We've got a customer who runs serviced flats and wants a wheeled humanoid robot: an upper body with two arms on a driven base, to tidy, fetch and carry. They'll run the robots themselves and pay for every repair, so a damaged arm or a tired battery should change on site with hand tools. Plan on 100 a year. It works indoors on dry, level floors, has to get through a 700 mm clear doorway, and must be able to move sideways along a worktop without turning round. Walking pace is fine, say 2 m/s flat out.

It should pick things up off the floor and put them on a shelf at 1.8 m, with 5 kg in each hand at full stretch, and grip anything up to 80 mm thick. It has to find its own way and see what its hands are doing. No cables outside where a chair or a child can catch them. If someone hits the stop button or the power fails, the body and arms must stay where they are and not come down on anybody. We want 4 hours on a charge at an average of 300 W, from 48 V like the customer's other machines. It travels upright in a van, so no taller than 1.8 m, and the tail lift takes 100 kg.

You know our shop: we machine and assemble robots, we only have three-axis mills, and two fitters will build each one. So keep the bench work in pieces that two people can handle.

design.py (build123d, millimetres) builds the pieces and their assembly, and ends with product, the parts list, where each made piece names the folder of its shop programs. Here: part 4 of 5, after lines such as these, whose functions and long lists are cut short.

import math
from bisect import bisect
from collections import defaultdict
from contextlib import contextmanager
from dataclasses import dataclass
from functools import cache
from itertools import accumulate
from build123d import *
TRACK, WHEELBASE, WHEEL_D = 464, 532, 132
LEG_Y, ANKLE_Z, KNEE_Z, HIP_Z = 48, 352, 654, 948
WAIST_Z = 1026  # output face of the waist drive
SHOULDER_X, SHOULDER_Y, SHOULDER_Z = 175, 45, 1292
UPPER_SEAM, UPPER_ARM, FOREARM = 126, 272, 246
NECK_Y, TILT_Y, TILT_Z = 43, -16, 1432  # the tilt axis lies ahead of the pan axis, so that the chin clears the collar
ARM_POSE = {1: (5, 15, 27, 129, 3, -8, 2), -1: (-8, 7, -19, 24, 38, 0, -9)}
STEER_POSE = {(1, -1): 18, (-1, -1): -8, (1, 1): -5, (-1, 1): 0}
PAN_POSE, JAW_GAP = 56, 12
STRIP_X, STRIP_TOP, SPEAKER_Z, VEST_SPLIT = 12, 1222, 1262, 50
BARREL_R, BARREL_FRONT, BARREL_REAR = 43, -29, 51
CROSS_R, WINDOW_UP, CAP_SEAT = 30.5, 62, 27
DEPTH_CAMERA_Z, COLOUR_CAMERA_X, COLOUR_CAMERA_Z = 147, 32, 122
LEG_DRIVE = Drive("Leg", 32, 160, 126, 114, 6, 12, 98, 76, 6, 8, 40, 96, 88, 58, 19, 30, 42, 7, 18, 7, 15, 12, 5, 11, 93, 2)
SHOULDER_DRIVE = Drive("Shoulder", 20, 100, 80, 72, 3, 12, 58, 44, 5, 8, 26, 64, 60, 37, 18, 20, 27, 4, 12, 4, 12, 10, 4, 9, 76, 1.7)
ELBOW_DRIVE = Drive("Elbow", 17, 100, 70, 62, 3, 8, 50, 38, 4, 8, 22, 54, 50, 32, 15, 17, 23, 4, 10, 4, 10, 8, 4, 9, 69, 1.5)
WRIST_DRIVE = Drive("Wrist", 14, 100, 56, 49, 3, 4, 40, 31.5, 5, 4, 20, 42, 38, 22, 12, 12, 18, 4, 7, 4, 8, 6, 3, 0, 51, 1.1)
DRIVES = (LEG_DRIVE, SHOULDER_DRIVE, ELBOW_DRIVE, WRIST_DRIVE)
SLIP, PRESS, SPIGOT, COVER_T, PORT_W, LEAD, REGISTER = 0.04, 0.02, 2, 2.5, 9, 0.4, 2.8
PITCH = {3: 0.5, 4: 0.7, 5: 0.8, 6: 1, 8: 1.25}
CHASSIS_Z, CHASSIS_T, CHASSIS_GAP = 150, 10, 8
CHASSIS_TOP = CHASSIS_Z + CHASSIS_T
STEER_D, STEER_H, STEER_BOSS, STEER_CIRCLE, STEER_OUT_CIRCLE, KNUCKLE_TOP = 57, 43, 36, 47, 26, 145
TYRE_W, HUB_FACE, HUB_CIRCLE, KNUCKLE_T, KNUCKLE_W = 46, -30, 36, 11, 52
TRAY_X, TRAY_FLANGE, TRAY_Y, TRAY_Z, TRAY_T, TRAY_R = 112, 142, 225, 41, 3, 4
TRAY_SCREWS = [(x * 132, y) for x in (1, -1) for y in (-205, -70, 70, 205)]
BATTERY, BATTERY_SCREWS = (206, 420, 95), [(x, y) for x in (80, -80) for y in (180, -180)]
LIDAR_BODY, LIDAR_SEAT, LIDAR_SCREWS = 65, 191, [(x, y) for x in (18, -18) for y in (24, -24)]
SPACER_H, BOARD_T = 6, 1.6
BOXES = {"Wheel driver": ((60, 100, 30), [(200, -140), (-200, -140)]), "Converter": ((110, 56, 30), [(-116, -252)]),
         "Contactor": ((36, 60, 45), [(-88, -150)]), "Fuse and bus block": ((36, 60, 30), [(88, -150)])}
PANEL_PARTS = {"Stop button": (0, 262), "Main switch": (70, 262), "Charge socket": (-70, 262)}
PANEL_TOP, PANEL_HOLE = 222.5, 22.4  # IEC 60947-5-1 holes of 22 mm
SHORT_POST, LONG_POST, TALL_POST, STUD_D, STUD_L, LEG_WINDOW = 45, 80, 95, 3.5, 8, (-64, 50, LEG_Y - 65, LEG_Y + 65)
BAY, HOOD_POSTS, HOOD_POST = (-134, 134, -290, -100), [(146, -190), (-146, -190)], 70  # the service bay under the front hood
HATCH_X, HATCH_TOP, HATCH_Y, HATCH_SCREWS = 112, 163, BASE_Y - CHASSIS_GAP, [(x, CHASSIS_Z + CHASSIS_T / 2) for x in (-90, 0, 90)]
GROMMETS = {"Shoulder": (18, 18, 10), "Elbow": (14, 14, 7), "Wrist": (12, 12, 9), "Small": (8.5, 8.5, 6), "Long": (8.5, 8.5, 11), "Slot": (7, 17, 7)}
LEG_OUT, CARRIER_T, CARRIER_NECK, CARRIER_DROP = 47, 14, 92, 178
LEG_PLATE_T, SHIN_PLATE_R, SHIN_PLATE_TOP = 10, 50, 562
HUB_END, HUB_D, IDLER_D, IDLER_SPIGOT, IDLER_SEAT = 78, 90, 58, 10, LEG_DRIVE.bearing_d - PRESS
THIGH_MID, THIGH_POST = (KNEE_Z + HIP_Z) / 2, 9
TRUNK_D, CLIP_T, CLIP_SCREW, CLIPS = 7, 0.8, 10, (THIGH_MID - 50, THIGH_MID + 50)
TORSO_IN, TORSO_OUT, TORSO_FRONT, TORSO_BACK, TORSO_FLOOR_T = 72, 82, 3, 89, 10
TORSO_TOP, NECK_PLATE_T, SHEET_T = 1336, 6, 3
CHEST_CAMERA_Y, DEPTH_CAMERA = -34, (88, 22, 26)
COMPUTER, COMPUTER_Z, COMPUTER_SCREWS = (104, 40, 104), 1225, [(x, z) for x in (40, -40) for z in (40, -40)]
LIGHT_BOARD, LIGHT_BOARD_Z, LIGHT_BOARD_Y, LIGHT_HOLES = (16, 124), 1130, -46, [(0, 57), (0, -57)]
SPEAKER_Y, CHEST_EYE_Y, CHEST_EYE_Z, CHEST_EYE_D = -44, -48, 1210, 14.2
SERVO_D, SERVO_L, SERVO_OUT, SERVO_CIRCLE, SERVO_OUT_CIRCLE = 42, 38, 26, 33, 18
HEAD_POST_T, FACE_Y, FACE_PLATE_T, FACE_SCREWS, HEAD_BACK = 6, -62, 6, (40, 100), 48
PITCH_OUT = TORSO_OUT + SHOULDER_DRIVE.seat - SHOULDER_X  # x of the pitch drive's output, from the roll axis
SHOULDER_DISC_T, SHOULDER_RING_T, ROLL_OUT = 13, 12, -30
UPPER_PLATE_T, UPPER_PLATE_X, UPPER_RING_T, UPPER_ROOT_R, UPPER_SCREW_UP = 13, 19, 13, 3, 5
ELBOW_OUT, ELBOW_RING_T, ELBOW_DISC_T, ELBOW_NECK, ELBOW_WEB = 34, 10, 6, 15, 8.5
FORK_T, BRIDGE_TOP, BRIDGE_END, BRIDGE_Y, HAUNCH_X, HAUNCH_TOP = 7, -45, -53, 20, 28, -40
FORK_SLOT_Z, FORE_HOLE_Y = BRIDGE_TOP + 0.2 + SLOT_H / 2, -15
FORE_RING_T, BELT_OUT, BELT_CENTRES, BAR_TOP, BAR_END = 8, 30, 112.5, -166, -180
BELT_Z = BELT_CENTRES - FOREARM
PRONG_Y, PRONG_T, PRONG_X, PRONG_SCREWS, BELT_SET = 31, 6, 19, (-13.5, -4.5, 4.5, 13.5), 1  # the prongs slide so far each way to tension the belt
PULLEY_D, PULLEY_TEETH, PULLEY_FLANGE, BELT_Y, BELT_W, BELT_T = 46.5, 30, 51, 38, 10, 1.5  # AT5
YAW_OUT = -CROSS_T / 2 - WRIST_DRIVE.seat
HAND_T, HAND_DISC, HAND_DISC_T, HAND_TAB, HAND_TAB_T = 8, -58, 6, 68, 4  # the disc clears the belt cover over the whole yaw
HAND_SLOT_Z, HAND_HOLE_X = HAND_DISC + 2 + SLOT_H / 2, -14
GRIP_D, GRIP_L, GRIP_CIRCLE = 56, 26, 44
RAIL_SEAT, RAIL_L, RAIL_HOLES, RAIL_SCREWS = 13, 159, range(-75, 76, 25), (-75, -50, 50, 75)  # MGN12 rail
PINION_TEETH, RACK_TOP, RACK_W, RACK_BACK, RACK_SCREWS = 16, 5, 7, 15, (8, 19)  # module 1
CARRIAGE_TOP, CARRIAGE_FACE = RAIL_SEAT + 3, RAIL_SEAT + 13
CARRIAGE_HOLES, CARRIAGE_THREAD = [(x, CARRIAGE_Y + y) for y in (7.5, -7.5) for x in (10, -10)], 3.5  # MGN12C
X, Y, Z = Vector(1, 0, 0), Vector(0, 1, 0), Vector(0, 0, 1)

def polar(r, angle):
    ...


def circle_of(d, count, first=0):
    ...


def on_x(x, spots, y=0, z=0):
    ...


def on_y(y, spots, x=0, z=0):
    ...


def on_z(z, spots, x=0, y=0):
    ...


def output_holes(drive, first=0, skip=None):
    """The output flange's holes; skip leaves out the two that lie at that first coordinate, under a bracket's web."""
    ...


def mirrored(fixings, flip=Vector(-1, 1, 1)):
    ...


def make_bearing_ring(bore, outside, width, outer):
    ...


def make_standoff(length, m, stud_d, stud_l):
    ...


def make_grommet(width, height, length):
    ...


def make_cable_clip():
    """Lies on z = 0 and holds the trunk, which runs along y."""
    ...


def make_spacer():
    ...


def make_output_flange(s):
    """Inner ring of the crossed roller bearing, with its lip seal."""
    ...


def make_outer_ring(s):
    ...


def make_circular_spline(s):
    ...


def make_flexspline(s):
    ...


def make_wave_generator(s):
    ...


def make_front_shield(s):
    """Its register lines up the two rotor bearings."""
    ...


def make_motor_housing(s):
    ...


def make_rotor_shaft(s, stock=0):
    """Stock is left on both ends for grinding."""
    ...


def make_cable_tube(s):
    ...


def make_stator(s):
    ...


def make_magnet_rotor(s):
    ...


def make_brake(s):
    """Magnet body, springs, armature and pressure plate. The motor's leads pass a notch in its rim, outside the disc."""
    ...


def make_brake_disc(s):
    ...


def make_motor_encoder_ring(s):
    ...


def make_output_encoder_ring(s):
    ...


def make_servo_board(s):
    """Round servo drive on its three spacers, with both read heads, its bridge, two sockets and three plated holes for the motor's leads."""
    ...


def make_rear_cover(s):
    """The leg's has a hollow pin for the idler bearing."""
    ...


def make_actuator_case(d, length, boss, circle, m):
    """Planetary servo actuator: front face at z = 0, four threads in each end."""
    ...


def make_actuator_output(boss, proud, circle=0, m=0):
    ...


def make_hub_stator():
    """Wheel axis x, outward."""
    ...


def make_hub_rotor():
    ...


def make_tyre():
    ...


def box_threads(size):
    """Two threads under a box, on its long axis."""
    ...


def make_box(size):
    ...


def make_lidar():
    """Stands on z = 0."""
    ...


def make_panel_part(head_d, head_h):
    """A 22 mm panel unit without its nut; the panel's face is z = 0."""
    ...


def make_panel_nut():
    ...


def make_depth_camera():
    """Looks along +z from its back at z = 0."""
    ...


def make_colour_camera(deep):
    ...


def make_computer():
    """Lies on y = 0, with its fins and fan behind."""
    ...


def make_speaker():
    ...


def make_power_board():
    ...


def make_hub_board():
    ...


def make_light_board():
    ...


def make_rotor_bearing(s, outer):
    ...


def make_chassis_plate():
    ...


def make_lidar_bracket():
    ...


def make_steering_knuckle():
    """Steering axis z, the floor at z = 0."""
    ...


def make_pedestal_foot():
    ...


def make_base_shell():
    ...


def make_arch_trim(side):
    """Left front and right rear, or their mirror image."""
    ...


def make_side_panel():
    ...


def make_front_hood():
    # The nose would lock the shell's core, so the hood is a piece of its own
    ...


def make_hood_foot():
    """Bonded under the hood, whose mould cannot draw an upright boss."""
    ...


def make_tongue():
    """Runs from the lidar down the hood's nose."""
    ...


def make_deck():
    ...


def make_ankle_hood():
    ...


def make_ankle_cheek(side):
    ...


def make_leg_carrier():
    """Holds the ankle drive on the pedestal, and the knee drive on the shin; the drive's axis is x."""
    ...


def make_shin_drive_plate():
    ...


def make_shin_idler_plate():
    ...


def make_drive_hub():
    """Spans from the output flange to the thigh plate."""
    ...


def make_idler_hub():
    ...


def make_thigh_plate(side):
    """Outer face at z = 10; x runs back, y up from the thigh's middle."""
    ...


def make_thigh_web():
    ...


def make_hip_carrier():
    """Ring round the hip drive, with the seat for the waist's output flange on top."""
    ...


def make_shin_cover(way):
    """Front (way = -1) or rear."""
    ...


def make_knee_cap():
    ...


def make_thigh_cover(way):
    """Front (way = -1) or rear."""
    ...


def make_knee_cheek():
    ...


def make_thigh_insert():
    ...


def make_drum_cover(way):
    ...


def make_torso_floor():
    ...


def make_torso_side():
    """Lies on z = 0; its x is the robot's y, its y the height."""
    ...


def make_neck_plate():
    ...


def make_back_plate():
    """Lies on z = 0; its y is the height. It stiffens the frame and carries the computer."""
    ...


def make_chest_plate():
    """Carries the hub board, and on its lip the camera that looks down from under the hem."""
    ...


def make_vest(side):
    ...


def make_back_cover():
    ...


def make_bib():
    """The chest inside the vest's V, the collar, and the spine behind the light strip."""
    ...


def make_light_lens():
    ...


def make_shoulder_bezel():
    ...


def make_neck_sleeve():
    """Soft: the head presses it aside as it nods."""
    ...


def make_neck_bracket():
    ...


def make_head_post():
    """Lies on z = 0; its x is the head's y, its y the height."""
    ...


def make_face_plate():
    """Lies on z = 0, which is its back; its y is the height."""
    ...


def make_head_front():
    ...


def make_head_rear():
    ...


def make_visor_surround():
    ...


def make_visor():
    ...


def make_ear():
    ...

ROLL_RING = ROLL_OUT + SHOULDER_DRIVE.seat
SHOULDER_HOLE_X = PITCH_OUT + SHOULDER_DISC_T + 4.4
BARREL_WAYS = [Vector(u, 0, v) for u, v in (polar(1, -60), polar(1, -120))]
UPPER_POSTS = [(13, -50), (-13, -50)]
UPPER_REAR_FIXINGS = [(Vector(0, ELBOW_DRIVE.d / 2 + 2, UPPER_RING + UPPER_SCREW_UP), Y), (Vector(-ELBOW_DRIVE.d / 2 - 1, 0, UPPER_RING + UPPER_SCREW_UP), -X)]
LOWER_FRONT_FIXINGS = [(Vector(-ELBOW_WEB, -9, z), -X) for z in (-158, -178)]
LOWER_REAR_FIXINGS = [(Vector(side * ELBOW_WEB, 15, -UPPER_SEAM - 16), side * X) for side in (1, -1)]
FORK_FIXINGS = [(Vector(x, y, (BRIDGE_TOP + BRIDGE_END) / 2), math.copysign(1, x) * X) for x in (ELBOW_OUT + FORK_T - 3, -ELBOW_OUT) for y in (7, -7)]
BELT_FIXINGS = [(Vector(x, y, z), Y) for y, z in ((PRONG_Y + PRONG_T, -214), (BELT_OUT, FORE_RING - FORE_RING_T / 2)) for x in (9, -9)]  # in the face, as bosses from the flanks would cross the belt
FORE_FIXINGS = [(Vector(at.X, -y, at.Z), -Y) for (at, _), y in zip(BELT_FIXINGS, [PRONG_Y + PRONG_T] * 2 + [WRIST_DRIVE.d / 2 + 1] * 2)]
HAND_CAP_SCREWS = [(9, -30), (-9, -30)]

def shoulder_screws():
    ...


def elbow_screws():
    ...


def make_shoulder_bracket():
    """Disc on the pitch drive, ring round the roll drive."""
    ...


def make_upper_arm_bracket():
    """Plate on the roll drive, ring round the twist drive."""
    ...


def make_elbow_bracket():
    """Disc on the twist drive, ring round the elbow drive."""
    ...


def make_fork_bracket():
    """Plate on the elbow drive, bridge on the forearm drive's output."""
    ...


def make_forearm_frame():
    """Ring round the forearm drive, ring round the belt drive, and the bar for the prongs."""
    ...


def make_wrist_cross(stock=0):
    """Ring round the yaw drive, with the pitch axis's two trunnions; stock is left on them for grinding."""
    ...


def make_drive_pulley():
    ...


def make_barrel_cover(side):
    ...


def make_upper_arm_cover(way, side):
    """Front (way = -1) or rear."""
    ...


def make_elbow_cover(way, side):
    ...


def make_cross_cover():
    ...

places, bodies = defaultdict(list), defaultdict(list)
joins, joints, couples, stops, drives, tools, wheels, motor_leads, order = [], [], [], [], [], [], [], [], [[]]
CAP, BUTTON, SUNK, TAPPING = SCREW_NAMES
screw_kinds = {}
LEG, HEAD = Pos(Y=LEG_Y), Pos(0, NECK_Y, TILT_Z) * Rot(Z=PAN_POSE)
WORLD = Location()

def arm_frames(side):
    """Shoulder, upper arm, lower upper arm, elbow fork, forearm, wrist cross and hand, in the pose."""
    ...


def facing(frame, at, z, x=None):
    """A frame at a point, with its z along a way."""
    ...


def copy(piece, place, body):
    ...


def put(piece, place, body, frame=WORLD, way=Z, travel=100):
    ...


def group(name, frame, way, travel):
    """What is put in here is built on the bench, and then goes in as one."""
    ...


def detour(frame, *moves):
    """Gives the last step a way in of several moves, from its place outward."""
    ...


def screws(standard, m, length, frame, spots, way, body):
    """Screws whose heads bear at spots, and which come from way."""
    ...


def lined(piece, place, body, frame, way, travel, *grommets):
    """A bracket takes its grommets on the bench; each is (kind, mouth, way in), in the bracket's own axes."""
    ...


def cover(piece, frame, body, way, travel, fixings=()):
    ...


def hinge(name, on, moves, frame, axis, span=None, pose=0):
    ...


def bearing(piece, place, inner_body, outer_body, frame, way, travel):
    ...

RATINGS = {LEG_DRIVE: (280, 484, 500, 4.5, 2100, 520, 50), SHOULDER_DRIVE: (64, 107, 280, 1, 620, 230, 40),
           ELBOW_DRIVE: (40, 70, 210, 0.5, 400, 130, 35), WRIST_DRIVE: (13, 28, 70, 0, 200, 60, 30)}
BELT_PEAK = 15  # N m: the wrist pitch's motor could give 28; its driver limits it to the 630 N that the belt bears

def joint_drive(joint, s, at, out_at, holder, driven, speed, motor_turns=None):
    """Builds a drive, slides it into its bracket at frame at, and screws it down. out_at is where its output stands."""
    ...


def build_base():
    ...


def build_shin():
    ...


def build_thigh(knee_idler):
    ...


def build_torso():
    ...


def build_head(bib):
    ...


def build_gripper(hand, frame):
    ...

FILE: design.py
def build_forearm(hand, side):
    """Both forearms are the same; the right one stands half a turn round."""
    *_, fork, fore, cross, palm = arm_frames(side)
    elbow, forearm, wrist, pulley = (f"{hand} {part}" for part in ("elbow fork", "forearm", "wrist cross", "wrist pulley"))
    lined("Forearm frame", fore, forearm, fore, Z, 20, ("Small", (0, FORE_HOLE_Y, BAR_END), Z))
    joint_drive(hand + " forearm twist", WRIST_DRIVE, facing(fore, BRIDGE_END * Z, Z, Y), fork * Pos(Z=BRIDGE_END), forearm, elbow, 225)
    couples[-1]["ratio"] *= side
    lined("Elbow fork bracket", fork * Rot(Z=180 * (side < 0)), elbow, fork, Z, 20, ("Elbow", X * (ELBOW_OUT - SPIGOT), X), ("Wrist", Z * (BRIDGE_END - SPIGOT), Z),
          ("Slot", (ELBOW_OUT + FORK_T, 0, FORK_SLOT_Z), -X))
    screws(CAP, 5, 12, fork, on_z(BRIDGE_TOP - 4, output_holes(WRIST_DRIVE)), Z, elbow)
    belt_at = facing(fore, (0, BELT_OUT, BELT_Z), Y, Z)
    joint_drive(hand + " wrist pitch", WRIST_DRIVE, belt_at, belt_at, forearm, pulley, 225, pulley)
    drives[-1]["peak"] = BELT_PEAK
    hinge(pulley, forearm, pulley, belt_at, Z)
    driver = put("Drive pulley", belt_at * Pos(Z=BELT_Y - BELT_OUT), pulley, fore, Y, 20)
    screws(CAP, 5, 16, belt_at, on_z(8, output_holes(WRIST_DRIVE)), Z, pulley)
    with group(hand + " wrist", fore, -Z, 40):
        ring_piece = put("Wrist cross", cross, wrist)
        joint_drive(hand + " wrist yaw", WRIST_DRIVE, facing(cross, YAW_OUT * X, -X, Z), facing(palm, YAW_OUT * X, -X, Y), wrist, hand + " hand", 225)
        put("Wrist cross cover", cross, wrist, cross, X, 70)
        screws(CAP, 3, 25, cross, on_x(CAP_SEAT, WRIST_DRIVE.mount_holes), X, wrist)
        rings = [bearing("Wrist pitch bearing", facing(cross, way * PRONG_Y * Y, way * Y), wrist, forearm, cross, way * Y, 20) for way in (-1, 1)]
        for way, (inner, outer) in zip((-1, 1), rings):
            prong = put("Wrist prong", facing(fore, (0, way * PRONG_Y, -FOREARM), way * Y, -way * X), forearm, fore, way * Y, 20)
            joins.extend([[inner, ring_piece, "press"], [outer, prong, "press"]])
    for way in (-1, 1):  # the prongs take their line from the cross's trunnions before these are tightened
        screws(BUTTON, 4, 12, fore, [(x, way * (PRONG_Y + PRONG_T), (BAR_TOP + BAR_END) / 2) for x in PRONG_SCREWS], way * Y, forearm)
    follower = put("Wrist pulley", facing(cross, Y * BELT_Y, Y, X), wrist, cross, Y, 20)
    joins.append([follower, ring_piece, "glue"])  # retaining compound takes up the flats' play
    screws(SUNK, 4, 12, cross, [Y * (BELT_Y + BELT_W)], Y, wrist)
    belt = copy("Wrist belt", facing(fore, (0, BELT_Y, BELT_Z - BELT_CENTRES / 2), Y, X), forearm)
    order[-1].append({"put": [belt], "in_place": "wound"})  # over the flange first, with the prongs slack
    couples.append({"follows": pulley, "drive": hand + " wrist pitch", "between": [driver, follower], "belt": belt})
    cover("Forearm cover", fore, forearm, -Y, 100, FORE_FIXINGS)
    cover("Forearm belt cover", fore, forearm, Y, 70, BELT_FIXINGS)
    with group(hand + " gripper", palm, -X, 90):
        build_gripper(hand, palm)
    screws(CAP, 5, 12, palm, on_x(YAW_OUT - HAND_T + 5, output_holes(WRIST_DRIVE)), -X, hand + " hand")
    cover("Hand cap", palm, hand + " hand", -X, 20, [(at, -X) for at in on_x(YAW_OUT - HAND_T, HAND_CAP_SCREWS)])


ARM_JOINTS = [("shoulder pitch", "shoulder", (-170, 170)), ("shoulder roll", "upper arm", (-15, 150)), ("arm twist", "elbow link", (-160, 160)), ("elbow", "elbow fork", (0, 130)),
              ("forearm twist", "forearm", (-113, 113)), ("wrist pitch", "wrist cross", (-80, 80)), ("wrist yaw", "hand", (-45, 45))]


def build_arm(hand, side):
    frames = shoulder, upper, lower, fork, *_ = arm_frames(side)
    out, title, on = side * X, hand.title(), "torso"
    own = lambda fixings: fixings if side > 0 else mirrored(fixings)
    about_y, about_z = Rot(Y=180 * (side < 0)), Rot(Z=180 * (side < 0))
    for (joint, body, span), frame, axis, pose in zip(ARM_JOINTS, frames, (-X, -side * Y, -side * Z, -X, -side * Z, Y, -X), ARM_POSE[side]):
        hinge(f"{hand} {joint}", on, on := f"{hand} {body}", frame, axis, span, pose)
    barrel, arm, link, elbow = (f"{hand} {body}" for _, body, _ in ARM_JOINTS[:4])
    lined("Shoulder bracket", shoulder * about_y, barrel, shoulder, out, 40, ("Shoulder", X * (PITCH_OUT - SPIGOT), X), ("Long", (SHOULDER_HOLE_X, ROLL_RING + SHOULDER_RING_T, 0), -Y))
    screws(CAP, 5, 20, shoulder, on_x(side * (PITCH_OUT + SHOULDER_DISC_T - 5), shoulder_screws()), out, barrel)
    joint_drive(hand + " shoulder roll", SHOULDER_DRIVE, facing(shoulder, Y * ROLL_OUT, -Y, X), facing(upper, Y * ROLL_OUT, -Y, X), barrel, arm, 180)
    couples[-1]["ratio"] *= side
    cover(title + " shoulder cover", shoulder, barrel, Y, 100)
    for way in BARREL_WAYS:
        screws(SUNK, 3, 8, shoulder, [Y * (ROLL_RING + SHOULDER_RING_T / 2) + way * (BARREL_R - 0.3)], way, barrel)
    with group(hand + " arm", upper, -Y, 120):
        lined("Upper arm bracket", upper, arm, upper, Z, 20, ("Shoulder", Y * (ROLL_OUT - UPPER_PLATE_T), Y))
        joint_drive(hand + " arm twist", ELBOW_DRIVE, facing(upper, -UPPER_SEAM * Z, -Z, Y), facing(lower, -UPPER_SEAM * Z, -Z, X), arm, link, 180)
        couples[-1]["ratio"] *= side
        cover(title + " upper arm rear cover", upper, arm, Y, 90, own(UPPER_REAR_FIXINGS))
        lined("Elbow bracket", lower * about_z, link, lower, -Z, 20, ("Elbow", Z * (SPIGOT - UPPER_SEAM), -Z))
        screws(CAP, 4, 16, lower, on_z(-UPPER_SEAM - ELBOW_DISC_T, elbow_screws()), -Z, link)
        joint_drive(hand + " elbow", ELBOW_DRIVE, facing(lower, ELBOW_OUT * out - UPPER_ARM * Z, out, Z), facing(fork, ELBOW_OUT * out, out, Y), link, elbow, 225)
        couples[-1]["ratio"] *= -side
        cover(title + " elbow front cover", lower, link, -Y, 60, own(LOWER_FRONT_FIXINGS))
        cover(title + " elbow rear cover", lower, link, Y, 60, own(LOWER_REAR_FIXINGS))
        with group(hand + " forearm", fork, out, 100):
            build_forearm(hand, side)
        screws(CAP, 4, 12, fork, on_x(side * (ELBOW_OUT + FORK_T - 3), elbow_screws()), out, elbow)
        for way, cheek in ((1, " outer elbow cheek"), (-1, " inner elbow cheek")):
            cover(title + cheek, fork, elbow, way * out, 70, own([f for f in FORK_FIXINGS if f[0].X * way > 0]))
    screws(CAP, 5, 20, upper, on_y(ROLL_OUT - UPPER_PLATE_T + 5, output_holes(SHOULDER_DRIVE, 0, 0)), -Y, arm)
    put(title + " upper arm front cover", upper, arm)
    detour(upper, -40 * Y, 200 * out)
    screws(TAPPING, 2.9, 19, upper, on_y(ROLL_OUT, UPPER_POSTS), Y, arm)
    detour(upper, 100 * Y)


def build_robot():
    build_base()
    build_thigh(build_shin())
    build_head(build_torso())
    build_arm("left", 1)
    build_arm("right", -1)
    put("Battery tray", WORLD, "base", way=-Z, travel=120)
    screws(CAP, 6, 12, WORLD, on_z(CHASSIS_Z - TRAY_T, TRAY_SCREWS), -Z, "base")
    put("Battery", Pos(Z=TRAY_Z + TRAY_T), "base", way=Y, travel=550)
    screws(CAP, 6, 12, WORLD, on_z(TRAY_Z, BATTERY_SCREWS), -Z, "base")
    put("Battery hatch", facing(WORLD, Y * HATCH_Y, Y, -X), "base", way=Y, travel=20)
    screws(BUTTON, 4, 10, WORLD, on_y(HATCH_Y + SHEET_T, HATCH_SCREWS), Y, "base")


# ================================================================ what each piece is
SHELL, GREY, DARK, BLACK = "#d4d5d0 paint", "#77797a paint", "#232425 paint", "black anodised"
NYLON, DURAL, ALU, SHEET = "PA12", "aluminium 7075-T6", "aluminium 6061-T6", "aluminium 5052-H32"


def made(name, material, finish, folder=None):
    return {name: {"folder": (folder or name).lower().replace(" ", "_"), "material": material, "finish": finish}}


def bought(name, what, grams, finish="steel", threads=(), **more):
    return {name: {"bought": what, "grams": grams, "finish": finish, **({"threads": list(threads)} if threads else {}), **more}}


def threads(spots, way, m, depth):
    return [{"male": False, "d": m, "pitch": PITCH[m], "from": list(spot), "to": list(Vector(spot) + way * depth)} for spot in spots]


def bought_bearing(name, what, grams):
    return bought(name + " inner ring", what, grams * 0.4) | bought(name + " outer ring", what, grams * 0.6)


def bought_actuator(name, what, grams, length, circle, m, proud, out_circle=0, out_m=0, finish=BLACK):
    holes_, out_grams = circle_of(circle, 4, 45), round(0.15 * grams) if out_m else 5
    return (bought(name + " case", what, grams - out_grams, finish, threads(on_z(0, holes_), -Z, m, 8) + threads(on_z(-length, holes_), Z, m, 8))
            | bought(name + " output", what, out_grams, "steel", threads(on_z(proud, circle_of(out_circle, 4, 45)), -Z, out_m, 10) if out_m else ()))


def standoff(kind, length, m, stud_d, stud_l):
    stud = {"male": True, "d": stud_d, "pitch": PITCH.get(stud_d, -1.3), "from": [0, 0, length], "to": [0, 0, length + stud_l]}
    what = f"hexagon standoff M{m} x {length}, zinc-plated steel, with {'metric' if stud_d == m else 'thread-forming'} stud"
    return bought(kind + " standoff", what, round(length * m * m / 48, 1), "zinc steel", [stud, *threads([(0, 0, 0)], Z, m, min(10, length - 2))])


def drive_pieces(s):
    n, (_, _, watts, brake, gear_g, motor_g, _) = s.name, RATINGS[s]
    gear = f"strain wave reducer size {s.size}, {s.ratio}:1, hollow, with crossed roller bearing and lip seal"
    motor = f"frameless BLDC motor {s.stator} x {s.stack}, 48 V {watts} W"
    series = {12: 6701, 17: 6703, 20: 6704, 30: 6806}[s.shaft]
    held = f"spring-applied brake 48 V, {brake} N m, with notched rim"
    return (made(n + " motor housing", ALU, BLACK) | made(n + " front shield", ALU, BLACK) | made(n + " rear cover", DURAL if s is LEG_DRIVE else ALU, BLACK)
            | made(n + " rotor shaft", "stainless steel 303", "stainless steel") | made(n + " cable tube", ALU, "aluminium")
            | bought(n + " output flange", gear, round(0.4 * gear_g), threads=threads(on_z(0, output_holes(s)), -Z, s.out_screw, s.ring_end - 1))
            | bought(n + " crossed roller outer ring", gear, round(0.24 * gear_g), "blackened steel") | bought(n + " circular spline", gear, round(0.24 * gear_g))
            | bought(n + " flexspline", gear, round(0.02 * gear_g)) | bought(n + " wave generator", gear, round(0.1 * gear_g))
            | bought(n + " stator", motor, round(0.7 * motor_g), "copper") | bought(n + " magnet rotor", motor, round(0.3 * motor_g), "blackened steel")
            | bought_bearing(n + " rotor bearing", f"ball bearing {series}-2RS C3, {s.shaft} x {s.bearing_d} x {s.bearing_w}", {12: 3, 17: 4, 20: 6, 30: 25}[s.shaft])
            | (bought(n + " brake", held, round(0.7 * motor_g), "blackened steel") | bought(n + " brake disc", held, round(0.06 * motor_g)) if s.brake else {})
            | bought(n + " motor encoder ring", f"magnetic absolute encoder ring, bore {s.shaft}", 3, "black plastic")
            | bought(n + " output encoder ring", f"magnetic absolute encoder ring, bore {s.tube}", s.shaft / 20, "black plastic")
            | bought(n + " servo board", f"round servo drive {s.body - 5} mm, 48 V {math.ceil(watts / 16)} A peak, CAN FD, brake output, two encoder read heads", s.body - 28, "green plastic"))


def catalogue():
    # Cap screws are class 12.9. Button and countersunk screws have a locking patch instead, as thread lock cracks PC-ABS.
    pieces = {name: {"bought": f"{standard} {'' if standard == TAPPING else 'M'}{m}x{length}", "finish": "blackened steel"} for name, (standard, m, length) in screw_kinds.items()}
    for s in DRIVES:
        pieces |= drive_pieces(s)
    for material, finish, names in (
            (ALU, BLACK, ["Steering knuckle", "Pedestal foot", "Thigh web", "Torso floor", "Torso side", "Neck plate", "Neck bracket", "Head post", "Face plate", "Leg drive hub", "Leg idler hub"]),
            (DURAL, BLACK, ["Leg drive carrier", "Shin drive plate", "Shin idler plate", "Left thigh plate", "Right thigh plate", "Hip carrier", "Shoulder bracket", "Upper arm bracket",
                            "Elbow bracket", "Elbow fork bracket", "Forearm frame", "Wrist prong", "Wrist cross"]),
            (ALU, "anodised aluminium", ["Hand bracket", "Gripper housing"]),
            (SHEET, BLACK, ["Chassis plate", "Battery tray", "Lidar bracket", "Back plate", "Chest plate"]),
            (NYLON, SHELL, ["Left ankle cheek", "Right ankle cheek", "Shin front cover", "Shin rear cover",
                            "Knee cap", "Knee cheek", "Left vest panel", "Right vest panel", "Bib", "Head front shell",
                            "Head rear shell", "Forearm cover", "Forearm belt cover", "Wrist cross cover", "Hand cap"]),
            (NYLON, SHELL, [f"{hand} {part}" for hand in ("Left", "Right") for part in ("shoulder cover", "upper arm front cover", "upper arm rear cover", "elbow front cover",
                                                                                       "elbow rear cover", "outer elbow cheek", "inner elbow cheek")]),
            ("PC-ABS", SHELL, ["Base shell", "Front hood", "Deck", "Ankle hood", "Thigh front cover", "Thigh rear cover", "Back cover"]),
            ("ABS", "#77797a plastic", ["Left arch trim", "Right arch trim", "Side panel"]), (NYLON, GREY, ["Hood tongue"]),
            (SHEET, SHELL, ["Battery hatch"]), (NYLON, "white plastic", ["Hood foot"]),
            (NYLON, DARK, ["Hip drum front cover", "Hip drum rear cover", "Shoulder bezel", "Visor surround", "Ear", "Finger"]),
            ("resin", "#17181c plastic", ["Visor", "Light lens"]), ("ABS", "#77797a plastic", ["Thigh insert"]), ("rubber CR", "#d4d5d0 plastic", ["Neck sleeve"]),
            ("rubber NR", "black rubber", ["Finger pad"]), ("FR4", "green plastic", ["Power board", "Hub board", "Light board"])):
        for name in names:
            pieces |= made(name, material, finish)
    for name in ("Base shell", "Shin front cover", "Shin rear cover", "Thigh rear cover", "Forearm cover", "Forearm belt cover"):
        pieces[name]["inside"] = "black plastic"  # painted outside only
    for kind, (width, height, length) in GROMMETS.items():
        pieces |= bought(kind + " grommet", f"rubber cable grommet {width} x {height} x {length}", 0.4, "black rubber", material="rubber")
    hub, rail = "hub motor 48 V 200 W, 132 mm rubber tyre, Hall and incremental encoder, parking brake 6 N m", f"MGN12 profile rail {RAIL_L} mm with two MGN12C carriages"
    under = lambda name: threads(on_z(0, box_threads(BOXES[name][0])), Z, 4, 8)
    barrel = [{"male": True, "d": 22, "pitch": 1, "from": [0, 0, 0], "to": [0, 0, -36]}]
    eye = threads(on_z(0, [(5, 5), (-5, -5)]), Z, 3, 7)
    return (pieces
            | bought_actuator("Steering actuator", "planetary servo actuator 48 V 80 W, 36:1, hollow, crossed roller output, absolute encoder, CAN driver", 420, STEER_H, STEER_CIRCLE, 4,
                              CHASSIS_TOP - KNUCKLE_TOP, STEER_OUT_CIRCLE, 5)
            | bought_actuator("Neck actuator", "planetary servo actuator 48 V 20 W, 36:1, absolute encoder, CAN driver", 170, SERVO_L, SERVO_CIRCLE, 3, 2, SERVO_OUT_CIRCLE, 3)
            | bought_actuator("Gripper actuator", "planetary servo actuator 48 V 20 W, 10:1, absolute encoder, CAN driver", 280, GRIP_L, GRIP_CIRCLE, 3, 12, finish="anodised aluminium")
            | bought("Hub motor stator", hub, 1150, BLACK, threads(on_x(HUB_FACE, circle_of(HUB_CIRCLE, 4, 45)), X, 5, 12)) | bought("Hub motor rotor", hub, 900, "#3a3b3c paint")
            | bought("Tyre", hub, 260, "black rubber", material="rubber")
            | bought("Battery", "lithium-ion battery 48 V 31 Ah, 1500 Wh, with BMS protection and thermistor", 9500, "#27466e plastic", threads(on_z(0, BATTERY_SCREWS), Z, 6, 12))
            | bought("Wheel driver", "two-channel BLDC servo driver 48 V 2 x 20 A peak, CAN, brake outputs, regeneration clamp", 260, BLACK, under("Wheel driver"))
            | bought("Converter", "DC-DC converter 48 V to 12 V, 150 W, with remote on/off input", 300, "aluminium", under("Converter"))
            | bought("Contactor", "DC contactor 48 V 100 A, coil 12 V 4 W", 220, "black plastic", under("Contactor"))
            | bought("Fuse and bus block", "distribution block 48 V with 60 A main fuse and five branch fuses", 130, "black plastic", under("Fuse and bus block"))
            | bought("Lidar", "360 degree lidar 12 V 6.5 W with inertial sensor, Ethernet", 265, "#2fb9b4 plastic", threads(on_z(0, LIDAR_SCREWS), Z, 3, 7))
            | bought("Stop button", "emergency stop mushroom button 22 mm, two NC contacts", 55, "red plastic", barrel) | bought("Main switch", "latching main switch 22 mm, two poles, 48 V 2 A", 35, "black plastic", barrel)
            | bought("Charge socket", "panel charge socket 22 mm, 54.6 V 10 A", 30, "black plastic", barrel) | bought("Panel nut", "panel nut M22 x 1", 2, "black plastic", [{"male": False, "d": 22, "pitch": 1, "from": [0, 0, 0], "to": [0, 0, -4]}])
            | standoff("Short", SHORT_POST, 4, STUD_D, STUD_L) | standoff("Long", LONG_POST, 4, STUD_D, STUD_L) | standoff("Tall", TALL_POST, 4, STUD_D, STUD_L)
            | standoff("Hood", HOOD_POST, 4, STUD_D, STUD_L) | standoff("Thigh", THIGH_POST, 3, 3, 6)
            | bought("Cable clip", f"cable clip {TRUNK_D} mm, plastic-coated steel", 1.5, "black plastic")
            | bought("Board spacer", "spacer 3.2 x 6 x 6, nylon", 0.2, "white plastic")
            | bought("Computer", "embedded AI computer 12 V 60 W with heat sink and fan, CAN FD, Ethernet, USB 3, digital inputs and outputs, radio", 750, BLACK, threads(on_y(0, COMPUTER_SCREWS), Y, 4, 9))
            | bought("Depth camera", "stereo depth and colour camera, USB 3, 5 V 2 W", 72, "#2b2c2e plastic", threads(on_z(0, [(22.5, 0), (-22.5, 0)]), Z, 3, 7))
            | bought("Head camera", "colour camera module with wide lens, USB, 5 V 1 W", 12, "black plastic", eye)
            | bought("Chest camera", "colour camera module with short lens, USB, 5 V 1 W", 10, "black plastic", eye)
            | bought("Speaker", "speaker 36 mm, 4 ohm 3 W", 25, "black plastic")
            | bought_bearing("Idler bearing", "ball bearing 6806-2RS, 30 x 42 x 7", 25) | bought_bearing("Wrist pitch bearing", "ball bearing 6802-2RS, 15 x 24 x 5", 7)
            | bought("Drive pulley", "timing pulley AT5, 30 teeth, two flanges, bolted hub", 55, "aluminium") | bought("Wrist pulley", "timing pulley AT5, 30 teeth, double-D bore", 38, "aluminium")
            | bought("Wrist belt", "timing belt 10 AT5 375 GEN III, high-strength steel cord", 13, "black rubber", material="rubber")
            | bought("Gripper rail", rail, 103) | bought("Gripper carriage", rail, 34, threads=threads(on_z(-CARRIAGE_FACE, CARRIAGE_HOLES), Z, 3, CARRIAGE_THREAD))
            | bought("Gripper pinion", "spur pinion module 1, 16 teeth, hardened steel, D bore 6", 9)
            | bought("Gripper rack", "rack module 1, 7 x 8 x 76, hardened steel", 28, threads=threads([(RACK_BACK, y, -RACK_TOP - RACK_W / 2) for y in RACK_SCREWS], -X, 3, 5.7)))


# ================================================================ cables
def cable(d, *legs):
    """legs: (body, frame, corners ...). The corners are rounded to three diameters."""
    corners = [(body, (frame * Pos(at)).position) for body, frame, *spots in legs for at in spots]
    ways = [(b - a).normalized() for (_, a), (_, b) in zip(corners, corners[1:])]
    through = [(*corners[0], ways[0])]
    for (body, at), before, after in zip(corners[1:], ways, ways[1:]):
        leg = 3.05 * d * math.tan(math.radians(before.get_angle(after)) / 2)
        through += [(body, at - before * leg, before), (body, at + after * leg, after)] if leg > 0.3 else [(body, at, after)]
    through.append((*corners[-1], ways[-1]))
    return {"d": d, "finish": "black rubber", "through": [[body, [round(c, 2) for c in at], [round(c, 4) for c in way]] for body, at, way in through]}


def base_cables():
    wire = lambda d, *spots: cable(d, ("base", WORLD, *spots))
    board, top, panel = CHASSIS_TOP + SPACER_H + BOARD_T + 1.6, TRAY_Z + TRAY_T + BATTERY[2], PANEL_TOP - 36
    runs = [wire(6, (7, -92, top), (7, -92, 172), (82, -92, 172), (82, -120, 172)),  # battery plus and minus to the bus block
            wire(6, (-7, -84, top), (-7, -84, 182), (92, -84, 182), (92, -120, 182)),
            *[wire(6, (x, -180, 180), (x, y, 180), (-x, y, 180), (-x, -180, 180)) for x, y in ((82, -207), (94, -215))],  # to the contactor, and back
            wire(6, (106, -150, 175), (170, -150, 175)),  # to the wheel drivers
            wire(6, (102, -120, 170), (102, -68, 170), (-200, -68, 170), (-200, -90, 170)),
            wire(4, (100, -180, 164), (100, -210, 164), (-100, -210, 164), (-100, -224, 164)),  # bus block to converter
            wire(4, (-128, -224, 170), (-128, -104, 170), (-32, -104, 170), (-32, -122, 170)),  # converter to power board
            wire(3, (63, 262, panel), (63, 262, 174), (63, 236, 174), (-137, 236, 174), (-137, -224, 174)),  # main switch to the converter's on/off input
            wire(3, (-70, -154, board), (-44, -154, board)),  # contactor coil
            wire(3, (-28, -176, board), (-28, -201, board), (76, -201, 163), (76, -180, 163)),  # 12 V to the trunk's plug
            wire(3, (42, -151, board), (70, -151, board)),  # the stop loop's state to the trunk's plug
            wire(4, (42, -166, board), (70, -166, board)),  # precharge: from the bus block's battery side, and back to its switched side
            wire(3, (20, -178, board), (20, -196, board), (45, -196, board), (45, -196, 205), (45, -245, 205), (LIDAR_BODY / 2, -245, 205)),  # the lidar's 12 V
            wire(4, (LIDAR_BODY / 2, -262, 205), (88, -262, 205), (88, -160, 205), (88, -160, 190)),  # its Ethernet to the trunk's plug
            wire(4, (-70, 262, panel), (-70, 262, 120), (-70, BATTERY[1] / 2, 120))]  # charge socket to battery
    for (x, y), lane, turn, end in ((PANEL_PARTS["Stop button"], 128, -98, 18), (PANEL_PARTS["Main switch"], 120, -104, 34)):
        runs.append(wire(3, (x, y, panel), (x, y, 164 + 4 * (x > 0)), (lane, y, 164 + 4 * (x > 0)), (lane, turn, board), (end, turn, board), (end, -122, board)))
    for (sx, sy), angle in STEER_POSE.items():
        x, y, name = sx * TRACK / 2, sy * WHEELBASE / 2, f"{'front' if sy < 0 else 'rear'} {'left' if sx > 0 else 'right'} knuckle"
        steered = Pos(x, y) * Rot(Z=angle + 180 * (sx < 0))
        runs.append(wire(4, (sx * 222, sy * 50 - 140, 175), (sx * 222, sy * 204, 175), (x, y - sy * 45, 175), (x, y - sy * STEER_D / 2, 175)))
        runs.append(cable(5, ("base", WORLD, (sx * 216, sy * 44 - 140, 190), (sx * 216, sy * 44 - 140, 212), (x, y, 212), (x, y, 190)),
                          (name, steered, (1, 0, 138), (-48, 0, 138), (-48, 0, WHEEL_D / 2), (HUB_FACE, 0, WHEEL_D / 2))))
    return runs


def leg_cables():
    board, rim, bore, lane = LEG_OUT - LEG_DRIVE.socket, LEG_DRIVE.body / 2 + 1, -5.3, HUB_END + LEG_PLATE_T + TRUNK_D / 2
    into = lambda z: [(-25, 0, z - 82), (board + 1, 0, z - rim)]
    return [cable(TRUNK_D, ("base", LEG, (76, -120 - LEG_Y, 185), (76, -72 - LEG_Y, 202), (-98, -72 - LEG_Y, 206), (-98, 0, 206), (-25, 0, 206), *into(ANKLE_Z))),
            cable(TRUNK_D, ("base", LEG, (board, 0, ANKLE_Z + bore)), ("shin", LEG, (56, 0, ANKLE_Z + bore), (56, 0, 456), (-25, 0, 456), *into(KNEE_Z))),
            cable(TRUNK_D, ("shin", LEG, (board, 0, KNEE_Z + bore)), ("thigh", LEG, (lane, 0, KNEE_Z + bore), (lane, 0, HIP_Z - bore)), ("hip", LEG, (board, 0, HIP_Z - bore))),
            cable(TRUNK_D, ("hip", LEG, (board + 1, 0, HIP_Z + rim + 2.5), (-2.3, 0, HIP_Z + 57)), ("torso", LEG, (-2.3, 0, WAIST_Z + SHOULDER_DRIVE.socket))),
            cable(TRUNK_D, ("torso", WORLD, (0, LEG_Y - SHOULDER_DRIVE.body / 2, 1096), (0, -11.2, 1096), (0, -11.2, 1128)))]


def torso_cables():
    wire = lambda d, *spots: cable(d, ("torso", WORLD, *spots))
    face, top, low = TORSO_FRONT - SHEET_T - SPACER_H - BOARD_T - 2.6, COMPUTER_Z + COMPUTER[2] / 2, COMPUTER_Z - COMPUTER[2] / 2
    coil = lambda r, z: [(*polar(r, 225 + 45 * k), z + 3 * k) for k in range(6)]
    neck, eyes = Pos(Y=NECK_Y), FACE_Y - FACE_PLATE_T - 4
    return [wire(5, (26, face, 1172), (26, -42, 1180), (0, -42, 1201), (0, 50, 1201), (0, 50, 1148), (0, 104, 1148), (0, 104, low)),  # hub board to computer
            wire(3, (44, CHEST_CAMERA_Y, 1040), (58, CHEST_CAMERA_Y, 1040), (58, -24, 1215), (24, -24, 1295), (24, 100, 1295), (24, 100, top)),  # camera under the hem
            wire(3, (0, CHEST_EYE_Y + 8, CHEST_EYE_Z), (0, 30, CHEST_EYE_Z), (8, 30, 1295), (8, 100, 1295), (8, 100, top)),  # chest camera
            wire(3, (-39, face + 1, 1138), (-39, -24, 1138), (-39, -24, 1180), (-7, -24, 1206), (-7, 50, 1206), (-7, 50, 1148), (-7, 104, 1148), (-7, 104, low)),  # hub board data to computer
            *[wire(3, (side * 7, LEG_Y - SHOULDER_DRIVE.body / 2 + 0.8, 1096), (side * 7, face, 1096), (side * 27, face, 1110), (side * 27, face, 1126)) for side in (1, -1)],  # the trunk's 12 V and data
            wire(2, (0, LEG_Y + SHOULDER_DRIVE.body / 2, 1096), (0, TORSO_BACK - 2.5, 1096), (7, TORSO_BACK - 2.5, 1135), (7, 104, 1135), (7, 104, low)),  # the stop loop's state to the computer
            *[wire(1.5, (x - 16, 100, top), (x - 16, 100, 1290), (x - 16, -14, 1290), (x, -14, SPEAKER_Z), (x, SPEAKER_Y + 15, SPEAKER_Z)) for x in (2, -2)],  # speaker
            *[wire(1.5, (40, face + 2.5, 1158 + u), (40, -24, 1158 + u), (0, -28, LIGHT_BOARD_Z + u), (0, LIGHT_BOARD_Y + BOARD_T, LIGHT_BOARD_Z + u)) for u in (1.2, -1.2)],  # light strip
            wire(3, (-26, face + 1, 1173), (-26, face + 2, 1300), (-32, 34, 1320), (-32, 34, 1354), (-20.2, 37, 1354)),  # neck pan
            cable(3, ("torso", neck, (-21, 0, 1349), (-29, -8, 1350), *coil(29, 1351)), ("neck", HEAD, (0, 30, -60), (0, 18, -42), (0, 16, -8), (0, TILT_Y + SERVO_D / 2 - 0.4, -4))),  # neck tilt
            cable(3, ("torso", neck, (-8, 57, top), (-8, 57, 1300), (-34, 16, 1318), (-34, 14, 1347), *coil(36, 1349)), ("neck", HEAD, (6, 33, -62), (6, 19, -42), (6, 14, 0)),
                  ("head", HEAD, (6, 14, 60), (6, -20, 70), (0, -20, 112), (0, eyes, 112), (0, eyes, DEPTH_CAMERA_Z - DEPTH_CAMERA[1] / 2))),  # head cameras
            *[cable(2, ("head", HEAD, (side * 8, eyes, DEPTH_CAMERA_Z - DEPTH_CAMERA[1] / 2), (side * 8, eyes, COLOUR_CAMERA_Z), (side * (COLOUR_CAMERA_X - 9), eyes, COLOUR_CAMERA_Z))) for side in (1, -1)]]


def arm_cables(hand, side):
    frames = dict(zip(("shoulder", "upper arm", "elbow link", "elbow fork", "forearm", "wrist cross", "hand"), arm_frames(side)))
    flip = lambda link: 1 if link in ("forearm", "wrist cross", "hand") else side
    on = lambda link, *spots: (f"{hand} {link}" if link in frames else link, frames.get(link, WORLD), *[(flip(link) * x, y, z) for x, y, z in spots])
    big, mid, small = SHOULDER_DRIVE, ELBOW_DRIVE, WRIST_DRIVE
    pitch, twist, yaw, belt = SHOULDER_X + PITCH_OUT - big.socket, mid.socket - UPPER_SEAM, YAW_OUT + small.socket, BELT_OUT - small.socket
    lane = ROLL_OUT - UPPER_PLATE_T - 3.5
    return [cable(4, on("torso", (10, -12, 1172), (10, -12, 1190), (pitch, -12, 1235), (pitch, -12, SHOULDER_Z), (pitch, SHOULDER_Y - big.body / 2, SHOULDER_Z))),
            cable(4, on("torso", (pitch, SHOULDER_Y - 3.8, SHOULDER_Z)), on("shoulder", (SHOULDER_HOLE_X, -1, 0), (SHOULDER_HOLE_X, 20, 0), (-32.5, ROLL_OUT + big.socket - 2, 0))),
            cable(4, on("shoulder", (0, ROLL_OUT + big.socket, 3.8)), on("upper arm", (0, lane, 0), (0, lane, twist), (0, -mid.body / 2, twist))),
            cable(4, on("upper arm", (2.8, 0, twist)), on("elbow link", (0, 0, -137), (-14, 0, -151), (ELBOW_OUT - mid.socket, 0, mid.body / 2 - UPPER_ARM))),
            cable(3.5, on("elbow link", (ELBOW_OUT - mid.socket, 0, 3 - UPPER_ARM)), on("elbow fork", (43.2, 0, 2), (43.2, 0, -42), (-1.5, 0, -42), (-1.5, 0, -70)), on("forearm", (0, 1.5, BRIDGE_END - small.socket))),
            cable(3.5, on("forearm", (0, -21.5, BRIDGE_END - small.socket - 1.8), (0, belt - 3, BELT_Z + small.body / 2))),
            cable(3.5, on("forearm", (0, belt, BELT_Z - small.body / 2), (0, FORE_HOLE_Y, -190), (-23, FORE_HOLE_Y, -190), (-23, 24, -192), (yaw, 24, -194)),
                  on("wrist cross", (yaw, 0, 48), (yaw, 0, small.body / 2))),
            cable(3.5, on("wrist cross", (yaw, 0, 1.5)), on("hand", (-45, 0, 0), (-45, 0, HAND_DISC + 6.4), (HAND_HOLE_X, 0, HAND_DISC + 6.4), (HAND_HOLE_X, 0, HAND_DISC - HAND_DISC_T)))]


def cables():
    return base_cables() + leg_cables() + torso_cables() + arm_cables("left", 1) + arm_cables("right", -1) + motor_leads


SHOW = [{"move": {"neck pan": -PAN_POSE, "front left steering": -18, "front right steering": 8, "rear left steering": 5, "left shoulder pitch": 25, "left elbow": -60, "left arm twist": -20,
                  "right shoulder pitch": 35, "right arm twist": 16, "right elbow": 45, "left grip": 270, "right grip": 270}, "seconds": 1.2},
        {"move": {"roll": 300, "ankle": 45, "knee": 90, "hip": 65, "neck tilt": 15, "left wrist pitch": 30, "right wrist pitch": 30, "right forearm twist": -37}, "seconds": 1.6},
        {"move": {"left grip": 60, "right grip": 60, "left wrist yaw": 15, "right wrist yaw": 15}, "seconds": 0.6},
        {"move": {"ankle": 0, "knee": 0, "hip": 0, "waist": 50, "neck tilt": 0, "left shoulder pitch": 70, "right shoulder pitch": 80, "left shoulder roll": 15, "right shoulder roll": 20,
                  "left forearm twist": 60, "right forearm twist": 25}, "seconds": 1.8},
        {"move": {"left grip": 270, "right grip": 270}, "seconds": 0.6}]

if __name__ == "__main__":
    build_robot()
    assembly = Compound(children=[
        places["Chassis plate"][0] * make_chassis_plate(),  # Chassis plate-1
        *[at * make_actuator_case(STEER_D, STEER_H, STEER_BOSS, STEER_CIRCLE, 4) for at in places["Steering actuator case"]],  # Steering actuator case
        *[at * make_actuator_output(STEER_BOSS, CHASSIS_TOP - KNUCKLE_TOP, STEER_OUT_CIRCLE, 5) for at in places["Steering actuator output"]],  # Steering actuator output
        *[at * make_steering_knuckle() for at in places["Steering knuckle"]],  # Steering knuckle
        *[at * make_hub_stator() for at in places["Hub motor stator"]],  # Hub motor stator
        *[at * make_hub_rotor() for at in places["Hub motor rotor"]],  # Hub motor rotor
        *[at * make_tyre() for at in places["Tyre"]],  # Tyre
        places["Pedestal foot"][0] * make_pedestal_foot(),  # Pedestal foot-1
        *[at * make_leg_carrier() for at in places["Leg drive carrier"]],  # Leg drive carrier
        *[at * make_box(BOXES["Wheel driver"][0]) for at in places["Wheel driver"]],  # Wheel driver
        places["Converter"][0] * make_box(BOXES["Converter"][0]),  # Converter-1
        places["Contactor"][0] * make_box(BOXES["Contactor"][0]),  # Contactor-1
        places["Fuse and bus block"][0] * make_box(BOXES["Fuse and bus block"][0]),  # Fuse and bus block-1
        *[at * make_spacer() for at in places["Board spacer"]],  # Board spacer
        places["Power board"][0] * make_power_board(),  # Power board-1
        places["Lidar bracket"][0] * make_lidar_bracket(),  # Lidar bracket-1
        places["Lidar"][0] * make_lidar(),  # Lidar-1
        places["Base shell"][0] * make_base_shell(),  # Base shell-1
        places["Stop button"][0] * make_panel_part(40, 22),  # Stop button-1
        *[at * make_panel_nut() for at in places["Panel nut"]],  # Panel nut
        places["Main switch"][0] * make_panel_part(28.5, 8),  # Main switch-1
        places["Charge socket"][0] * make_panel_part(30, 9),  # Charge socket-1
        *[at * make_side_panel() for at in places["Side panel"]],  # Side panel
        *[at * make_arch_trim(1) for at in places["Left arch trim"]],  # Left arch trim
        *[at * make_arch_trim(-1) for at in places["Right arch trim"]],  # Right arch trim
        *[at * make_standoff(SHORT_POST, 4, STUD_D, STUD_L) for at in places["Short standoff"]],  # Short standoff
        places["Front hood"][0] * make_front_hood(),  # Front hood-1
        places["Hood tongue"][0] * make_tongue(),  # Hood tongue-1
        *[at * make_hood_foot() for at in places["Hood foot"]],  # Hood foot

        *[at * make_standoff(HOOD_POST, 4, STUD_D, STUD_L) for at in places["Hood standoff"]],  # Hood standoff
        places["Deck"][0] * make_deck(),  # Deck-1
        *[at * make_standoff(LONG_POST, 4, STUD_D, STUD_L) for at in places["Long standoff"]],  # Long standoff
        places["Ankle hood"][0] * make_ankle_hood(),  # Ankle hood-1
        *[at * make_standoff(TALL_POST, 4, STUD_D, STUD_L) for at in places["Tall standoff"]],  # Tall standoff
        *[at * make_motor_housing(LEG_DRIVE) for at in places["Leg motor housing"]],  # Leg motor housing
        *[at * make_rotor_bearing(LEG_DRIVE, False) for at in places["Leg rotor bearing inner ring"]],  # Leg rotor bearing inner ring
        *[at * make_rotor_bearing(LEG_DRIVE, True) for at in places["Leg rotor bearing outer ring"]],  # Leg rotor bearing outer ring
        *[at * make_stator(LEG_DRIVE) for at in places["Leg stator"]],  # Leg stator
        *[at * make_rotor_shaft(LEG_DRIVE) for at in places["Leg rotor shaft"]],  # Leg rotor shaft
        *[at * make_magnet_rotor(LEG_DRIVE) for at in places["Leg magnet rotor"]],  # Leg magnet rotor
        *[at * make_front_shield(LEG_DRIVE) for at in places["Leg front shield"]],  # Leg front shield
        *[at * make_outer_ring(LEG_DRIVE) for at in places["Leg crossed roller outer ring"]],  # Leg crossed roller outer ring
        *[at * make_circular_spline(LEG_DRIVE) for at in places["Leg circular spline"]],  # Leg circular spline
        *[at * make_output_flange(LEG_DRIVE) for at in places["Leg output flange"]],  # Leg output flange
        *[at * make_flexspline(LEG_DRIVE) for at in places["Leg flexspline"]],  # Leg flexspline
        *[at * make_wave_generator(LEG_DRIVE) for at in places["Leg wave generator"]],  # Leg wave generator
        *[at * make_cable_tube(LEG_DRIVE) for at in places["Leg cable tube"]],  # Leg cable tube
        *[at * make_brake(LEG_DRIVE) for at in places["Leg brake"]],  # Leg brake
        *[at * make_brake_disc(LEG_DRIVE) for at in places["Leg brake disc"]],  # Leg brake disc
        *[at * make_motor_encoder_ring(LEG_DRIVE) for at in places["Leg motor encoder ring"]],  # Leg motor encoder ring
        *[at * make_output_encoder_ring(LEG_DRIVE) for at in places["Leg output encoder ring"]],  # Leg output encoder ring
        *[at * make_servo_board(LEG_DRIVE) for at in places["Leg servo board"]],  # Leg servo board
        *[at * make_rear_cover(LEG_DRIVE) for at in places["Leg rear cover"]],  # Leg rear cover
        *[at * make_bearing_ring(30, 42, 7, False) for at in places["Idler bearing inner ring"]],  # Idler bearing inner ring
        *[at * make_bearing_ring(30, 42, 7, True) for at in places["Idler bearing outer ring"]],  # Idler bearing outer ring
        places["Shin drive plate"][0] * make_shin_drive_plate(),  # Shin drive plate-1
        places["Shin idler plate"][0] * make_shin_idler_plate(),  # Shin idler plate-1
        places["Left ankle cheek"][0] * make_ankle_cheek(1),  # Left ankle cheek-1
        places["Right ankle cheek"][0] * make_ankle_cheek(-1),  # Right ankle cheek-1
        places["Shin front cover"][0] * make_shin_cover(-1),  # Shin front cover-1
        places["Shin rear cover"][0] * make_shin_cover(1),  # Shin rear cover-1
        places["Knee cap"][0] * make_knee_cap(),  # Knee cap-1
        *[at * make_drive_hub() for at in places["Leg drive hub"]],  # Leg drive hub
        places["Left thigh plate"][0] * make_thigh_plate(1),  # Left thigh plate-1
        places["Thigh web"][0] * make_thigh_web(),  # Thigh web-1
        places["Torso floor"][0] * make_torso_floor(),  # Torso floor-1
        *[at * make_torso_side() for at in places["Torso side"]],  # Torso side
        *[at * make_motor_housing(SHOULDER_DRIVE) for at in places["Shoulder motor housing"]],  # Shoulder motor housing
        *[at * make_rotor_bearing(SHOULDER_DRIVE, False) for at in places["Shoulder rotor bearing inner ring"]],  # Shoulder rotor bearing inner ring
        *[at * make_rotor_bearing(SHOULDER_DRIVE, True) for at in places["Shoulder rotor bearing outer ring"]],  # Shoulder rotor bearing outer ring
        *[at * make_stator(SHOULDER_DRIVE) for at in places["Shoulder stator"]],  # Shoulder stator
        *[at * make_rotor_shaft(SHOULDER_DRIVE) for at in places["Shoulder rotor shaft"]],  # Shoulder rotor shaft
        *[at * make_magnet_rotor(SHOULDER_DRIVE) for at in places["Shoulder magnet rotor"]],  # Shoulder magnet rotor
        *[at * make_front_shield(SHOULDER_DRIVE) for at in places["Shoulder front shield"]],  # Shoulder front shield
        *[at * make_outer_ring(SHOULDER_DRIVE) for at in places["Shoulder crossed roller outer ring"]],  # Shoulder crossed roller outer ring
        *[at * make_circular_spline(SHOULDER_DRIVE) for at in places["Shoulder circular spline"]],  # Shoulder circular spline
        *[at * make_output_flange(SHOULDER_DRIVE) for at in places["Shoulder output flange"]],  # Shoulder output flange
        *[at * make_flexspline(SHOULDER_DRIVE) for at in places["Shoulder flexspline"]],  # Shoulder flexspline
        *[at * make_wave_generator(SHOULDER_DRIVE) for at in places["Shoulder wave generator"]],  # Shoulder wave generator
        *[at * make_cable_tube(SHOULDER_DRIVE) for at in places["Shoulder cable tube"]],  # Shoulder cable tube
        *[at * make_brake(SHOULDER_DRIVE) for at in places["Shoulder brake"]],  # Shoulder brake
        *[at * make_brake_disc(SHOULDER_DRIVE) for at in places["Shoulder brake disc"]],  # Shoulder brake disc
        *[at * make_motor_encoder_ring(SHOULDER_DRIVE) for at in places["Shoulder motor encoder ring"]],  # Shoulder motor encoder ring
        *[at * make_output_encoder_ring(SHOULDER_DRIVE) for at in places["Shoulder output encoder ring"]],  # Shoulder output encoder ring
        *[at * make_servo_board(SHOULDER_DRIVE) for at in places["Shoulder servo board"]],  # Shoulder servo board
        *[at * make_rear_cover(SHOULDER_DRIVE) for at in places["Shoulder rear cover"]],  # Shoulder rear cover
        places["Hip carrier"][0] * make_hip_carrier(),  # Hip carrier-1
        *[at * make_grommet(*GROMMETS["Shoulder"]) for at in places["Shoulder grommet"]],  # Shoulder grommet
        places["Hip drum front cover"][0] * make_drum_cover(-1),  # Hip drum front cover-1
        places["Hip drum rear cover"][0] * make_drum_cover(1),  # Hip drum rear cover-1
        places["Right thigh plate"][0] * make_thigh_plate(-1),  # Right thigh plate-1
        *[at * make_idler_hub() for at in places["Leg idler hub"]],  # Leg idler hub
        *[at * make_cable_clip() for at in places["Cable clip"]],  # Cable clip
        *[at * make_standoff(THIGH_POST, 3, 3, 6) for at in places["Thigh standoff"]],  # Thigh standoff
        places["Thigh front cover"][0] * make_thigh_cover(-1),  # Thigh front cover-1
        places["Thigh rear cover"][0] * make_thigh_cover(1),  # Thigh rear cover-1
        *[at * make_knee_cheek() for at in places["Knee cheek"]],  # Knee cheek
        *[at * make_thigh_insert() for at in places["Thigh insert"]],  # Thigh insert
        places["Back plate"][0] * make_back_plate(),  # Back plate-1
        places["Computer"][0] * make_computer(),  # Computer-1
        places["Chest plate"][0] * make_chest_plate(),  # Chest plate-1
        *[at * make_depth_camera() for at in places["Depth camera"]],  # Depth camera
        places["Hub board"][0] * make_hub_board(),  # Hub board-1
        places["Neck plate"][0] * make_neck_plate(),  # Neck plate-1
        *[at * make_actuator_case(SERVO_D, SERVO_L, SERVO_OUT, SERVO_CIRCLE, 3) for at in places["Neck actuator case"]],  # Neck actuator case
        *[at * make_actuator_output(SERVO_OUT, 2, SERVO_OUT_CIRCLE, 3) for at in places["Neck actuator output"]],  # Neck actuator output
        *[at * make_shoulder_bezel() for at in places["Shoulder bezel"]],  # Shoulder bezel
        places["Bib"][0] * make_bib(),  # Bib-1
        places["Speaker"][0] * make_speaker(),  # Speaker-1
        places["Chest camera"][0] * make_colour_camera(20),  # Chest camera-1
        places["Light board"][0] * make_light_board(),  # Light board-1
        places["Light lens"][0] * make_light_lens(),  # Light lens-1
        places["Left vest panel"][0] * make_vest(1),  # Left vest panel-1
        places["Right vest panel"][0] * make_vest(-1),  # Right vest panel-1
        places["Back cover"][0] * make_back_cover(),  # Back cover-1
        places["Neck bracket"][0] * make_neck_bracket(),  # Neck bracket-1
        places["Neck sleeve"][0] * make_neck_sleeve(),  # Neck sleeve-1
        places["Head post"][0] * make_head_post(),  # Head post-1
        places["Face plate"][0] * make_face_plate(),  # Face plate-1
        *[at * make_colour_camera(24) for at in places["Head camera"]],  # Head camera
        places["Head front shell"][0] * make_head_front(),  # Head front shell-1
        places["Head rear shell"][0] * make_head_rear(),  # Head rear shell-1
        places["Visor surround"][0] * make_visor_surround(),  # Visor surround-1
        places["Visor"][0] * make_visor(),  # Visor-1
        *[at * make_ear() for at in places["Ear"]],  # Ear
        *[at * make_shoulder_bracket() for at in places["Shoulder bracket"]],  # Shoulder bracket
        *[at * make_grommet(*GROMMETS["Long"]) for at in places["Long grommet"]],  # Long grommet
        places["Left shoulder cover"][0] * make_barrel_cover(1),  # Left shoulder cover-1
        *[at * make_upper_arm_bracket() for at in places["Upper arm bracket"]],  # Upper arm bracket
        *[at * make_motor_housing(ELBOW_DRIVE) for at in places["Elbow motor housing"]],  # Elbow motor housing
        *[at * make_rotor_bearing(ELBOW_DRIVE, False) for at in places["Elbow rotor bearing inner ring"]],  # Elbow rotor bearing inner ring
        *[at * make_rotor_bearing(ELBOW_DRIVE, True) for at in places["Elbow rotor bearing outer ring"]],  # Elbow rotor bearing outer ring
        *[at * make_stator(ELBOW_DRIVE) for at in places["Elbow stator"]],  # Elbow stator
        *[at * make_rotor_shaft(ELBOW_DRIVE) for at in places["Elbow rotor shaft"]],  # Elbow rotor shaft
        *[at * make_magnet_rotor(ELBOW_DRIVE) for at in places["Elbow magnet rotor"]],  # Elbow magnet rotor
        *[at * make_front_shield(ELBOW_DRIVE) for at in places["Elbow front shield"]],  # Elbow front shield
        *[at * make_outer_ring(ELBOW_DRIVE) for at in places["Elbow crossed roller outer ring"]],  # Elbow crossed roller outer ring
        *[at * make_circular_spline(ELBOW_DRIVE) for at in places["Elbow circular spline"]],  # Elbow circular spline
        *[at * make_output_flange(ELBOW_DRIVE) for at in places["Elbow output flange"]],  # Elbow output flange
        *[at * make_flexspline(ELBOW_DRIVE) for at in places["Elbow flexspline"]],  # Elbow flexspline
        *[at * make_wave_generator(ELBOW_DRIVE) for at in places["Elbow wave generator"]],  # Elbow wave generator
        *[at * make_cable_tube(ELBOW_DRIVE) for at in places["Elbow cable tube"]],  # Elbow cable tube
        *[at * make_brake(ELBOW_DRIVE) for at in places["Elbow brake"]],  # Elbow brake
        *[at * make_brake_disc(ELBOW_DRIVE) for at in places["Elbow brake disc"]],  # Elbow brake disc
        *[at * make_motor_encoder_ring(ELBOW_DRIVE) for at in places["Elbow motor encoder ring"]],  # Elbow motor encoder ring
        *[at * make_output_encoder_ring(ELBOW_DRIVE) for at in places["Elbow output encoder ring"]],  # Elbow output encoder ring
        *[at * make_servo_board(ELBOW_DRIVE) for at in places["Elbow servo board"]],  # Elbow servo board
        *[at * make_rear_cover(ELBOW_DRIVE) for at in places["Elbow rear cover"]],  # Elbow rear cover
        places["Left upper arm rear cover"][0] * make_upper_arm_cover(1, 1),  # Left upper arm rear cover-1
        *[at * make_elbow_bracket() for at in places["Elbow bracket"]],  # Elbow bracket
        *[at * make_grommet(*GROMMETS["Elbow"]) for at in places["Elbow grommet"]],  # Elbow grommet
        places["Left elbow front cover"][0] * make_elbow_cover(-1, 1),  # Left elbow front cover-1
        places["Left elbow rear cover"][0] * make_elbow_cover(1, 1),  # Left elbow rear cover-1
        *[at * make_forearm_frame() for at in places["Forearm frame"]],  # Forearm frame
        *[at * make_grommet(*GROMMETS["Small"]) for at in places["Small grommet"]],  # Small grommet
        *[at * make_motor_housing(WRIST_DRIVE) for at in places["Wrist motor housing"]],  # Wrist motor housing
        *[at * make_rotor_bearing(WRIST_DRIVE, False) for at in places["Wrist rotor bearing inner ring"]],  # Wrist rotor bearing inner ring
        *[at * make_rotor_bearing(WRIST_DRIVE, True) for at in places["Wrist rotor bearing outer ring"]],  # Wrist rotor bearing outer ring
        *[at * make_stator(WRIST_DRIVE) for at in places["Wrist stator"]],  # Wrist stator
        *[at * make_rotor_shaft(WRIST_DRIVE) for at in places["Wrist rotor shaft"]],  # Wrist rotor shaft
        *[at * make_magnet_rotor(WRIST_DRIVE) for at in places["Wrist magnet rotor"]],  # Wrist magnet rotor
        *[at * make_front_shield(WRIST_DRIVE) for at in places["Wrist front shield"]],  # Wrist front shield
        *[at * make_outer_ring(WRIST_DRIVE) for at in places["Wrist crossed roller outer ring"]],  # Wrist crossed roller outer ring
        *[at * make_circular_spline(WRIST_DRIVE) for at in places["Wrist circular spline"]],  # Wrist circular spline
        *[at * make_output_flange(WRIST_DRIVE) for at in places["Wrist output flange"]],  # Wrist output flange
        *[at * make_flexspline(WRIST_DRIVE) for at in places["Wrist flexspline"]],  # Wrist flexspline
        *[at * make_wave_generator(WRIST_DRIVE) for at in places["Wrist wave generator"]],  # Wrist wave generator
        *[at * make_cable_tube(WRIST_DRIVE) for at in places["Wrist cable tube"]],  # Wrist cable tube
        *[at * make_motor_encoder_ring(WRIST_DRIVE) for at in places["Wrist motor encoder ring"]],  # Wrist motor encoder ring
        *[at * make_output_encoder_ring(WRIST_DRIVE) for at in places["Wrist output encoder ring"]],  # Wrist output encoder ring
        *[at * make_servo_board(WRIST_DRIVE) for at in places["Wrist servo board"]],  # Wrist servo board
        *[at * make_rear_cover(WRIST_DRIVE) for at in places["Wrist rear cover"]],  # Wrist rear cover
        *[at * make_fork_bracket() for at in places["Elbow fork bracket"]],  # Elbow fork bracket
        *[at * make_grommet(*GROMMETS["Wrist"]) for at in places["Wrist grommet"]],  # Wrist grommet
        *[at * make_grommet(*GROMMETS["Slot"]) for at in places["Slot grommet"]],  # Slot grommet
        *[at * make_drive_pulley() for at in places["Drive pulley"]],  # Drive pulley
        *[at * make_wrist_cross() for at in places["Wrist cross"]],  # Wrist cross
        *[at * make_cross_cover() for at in places["Wrist cross cover"]],  # Wrist cross cover
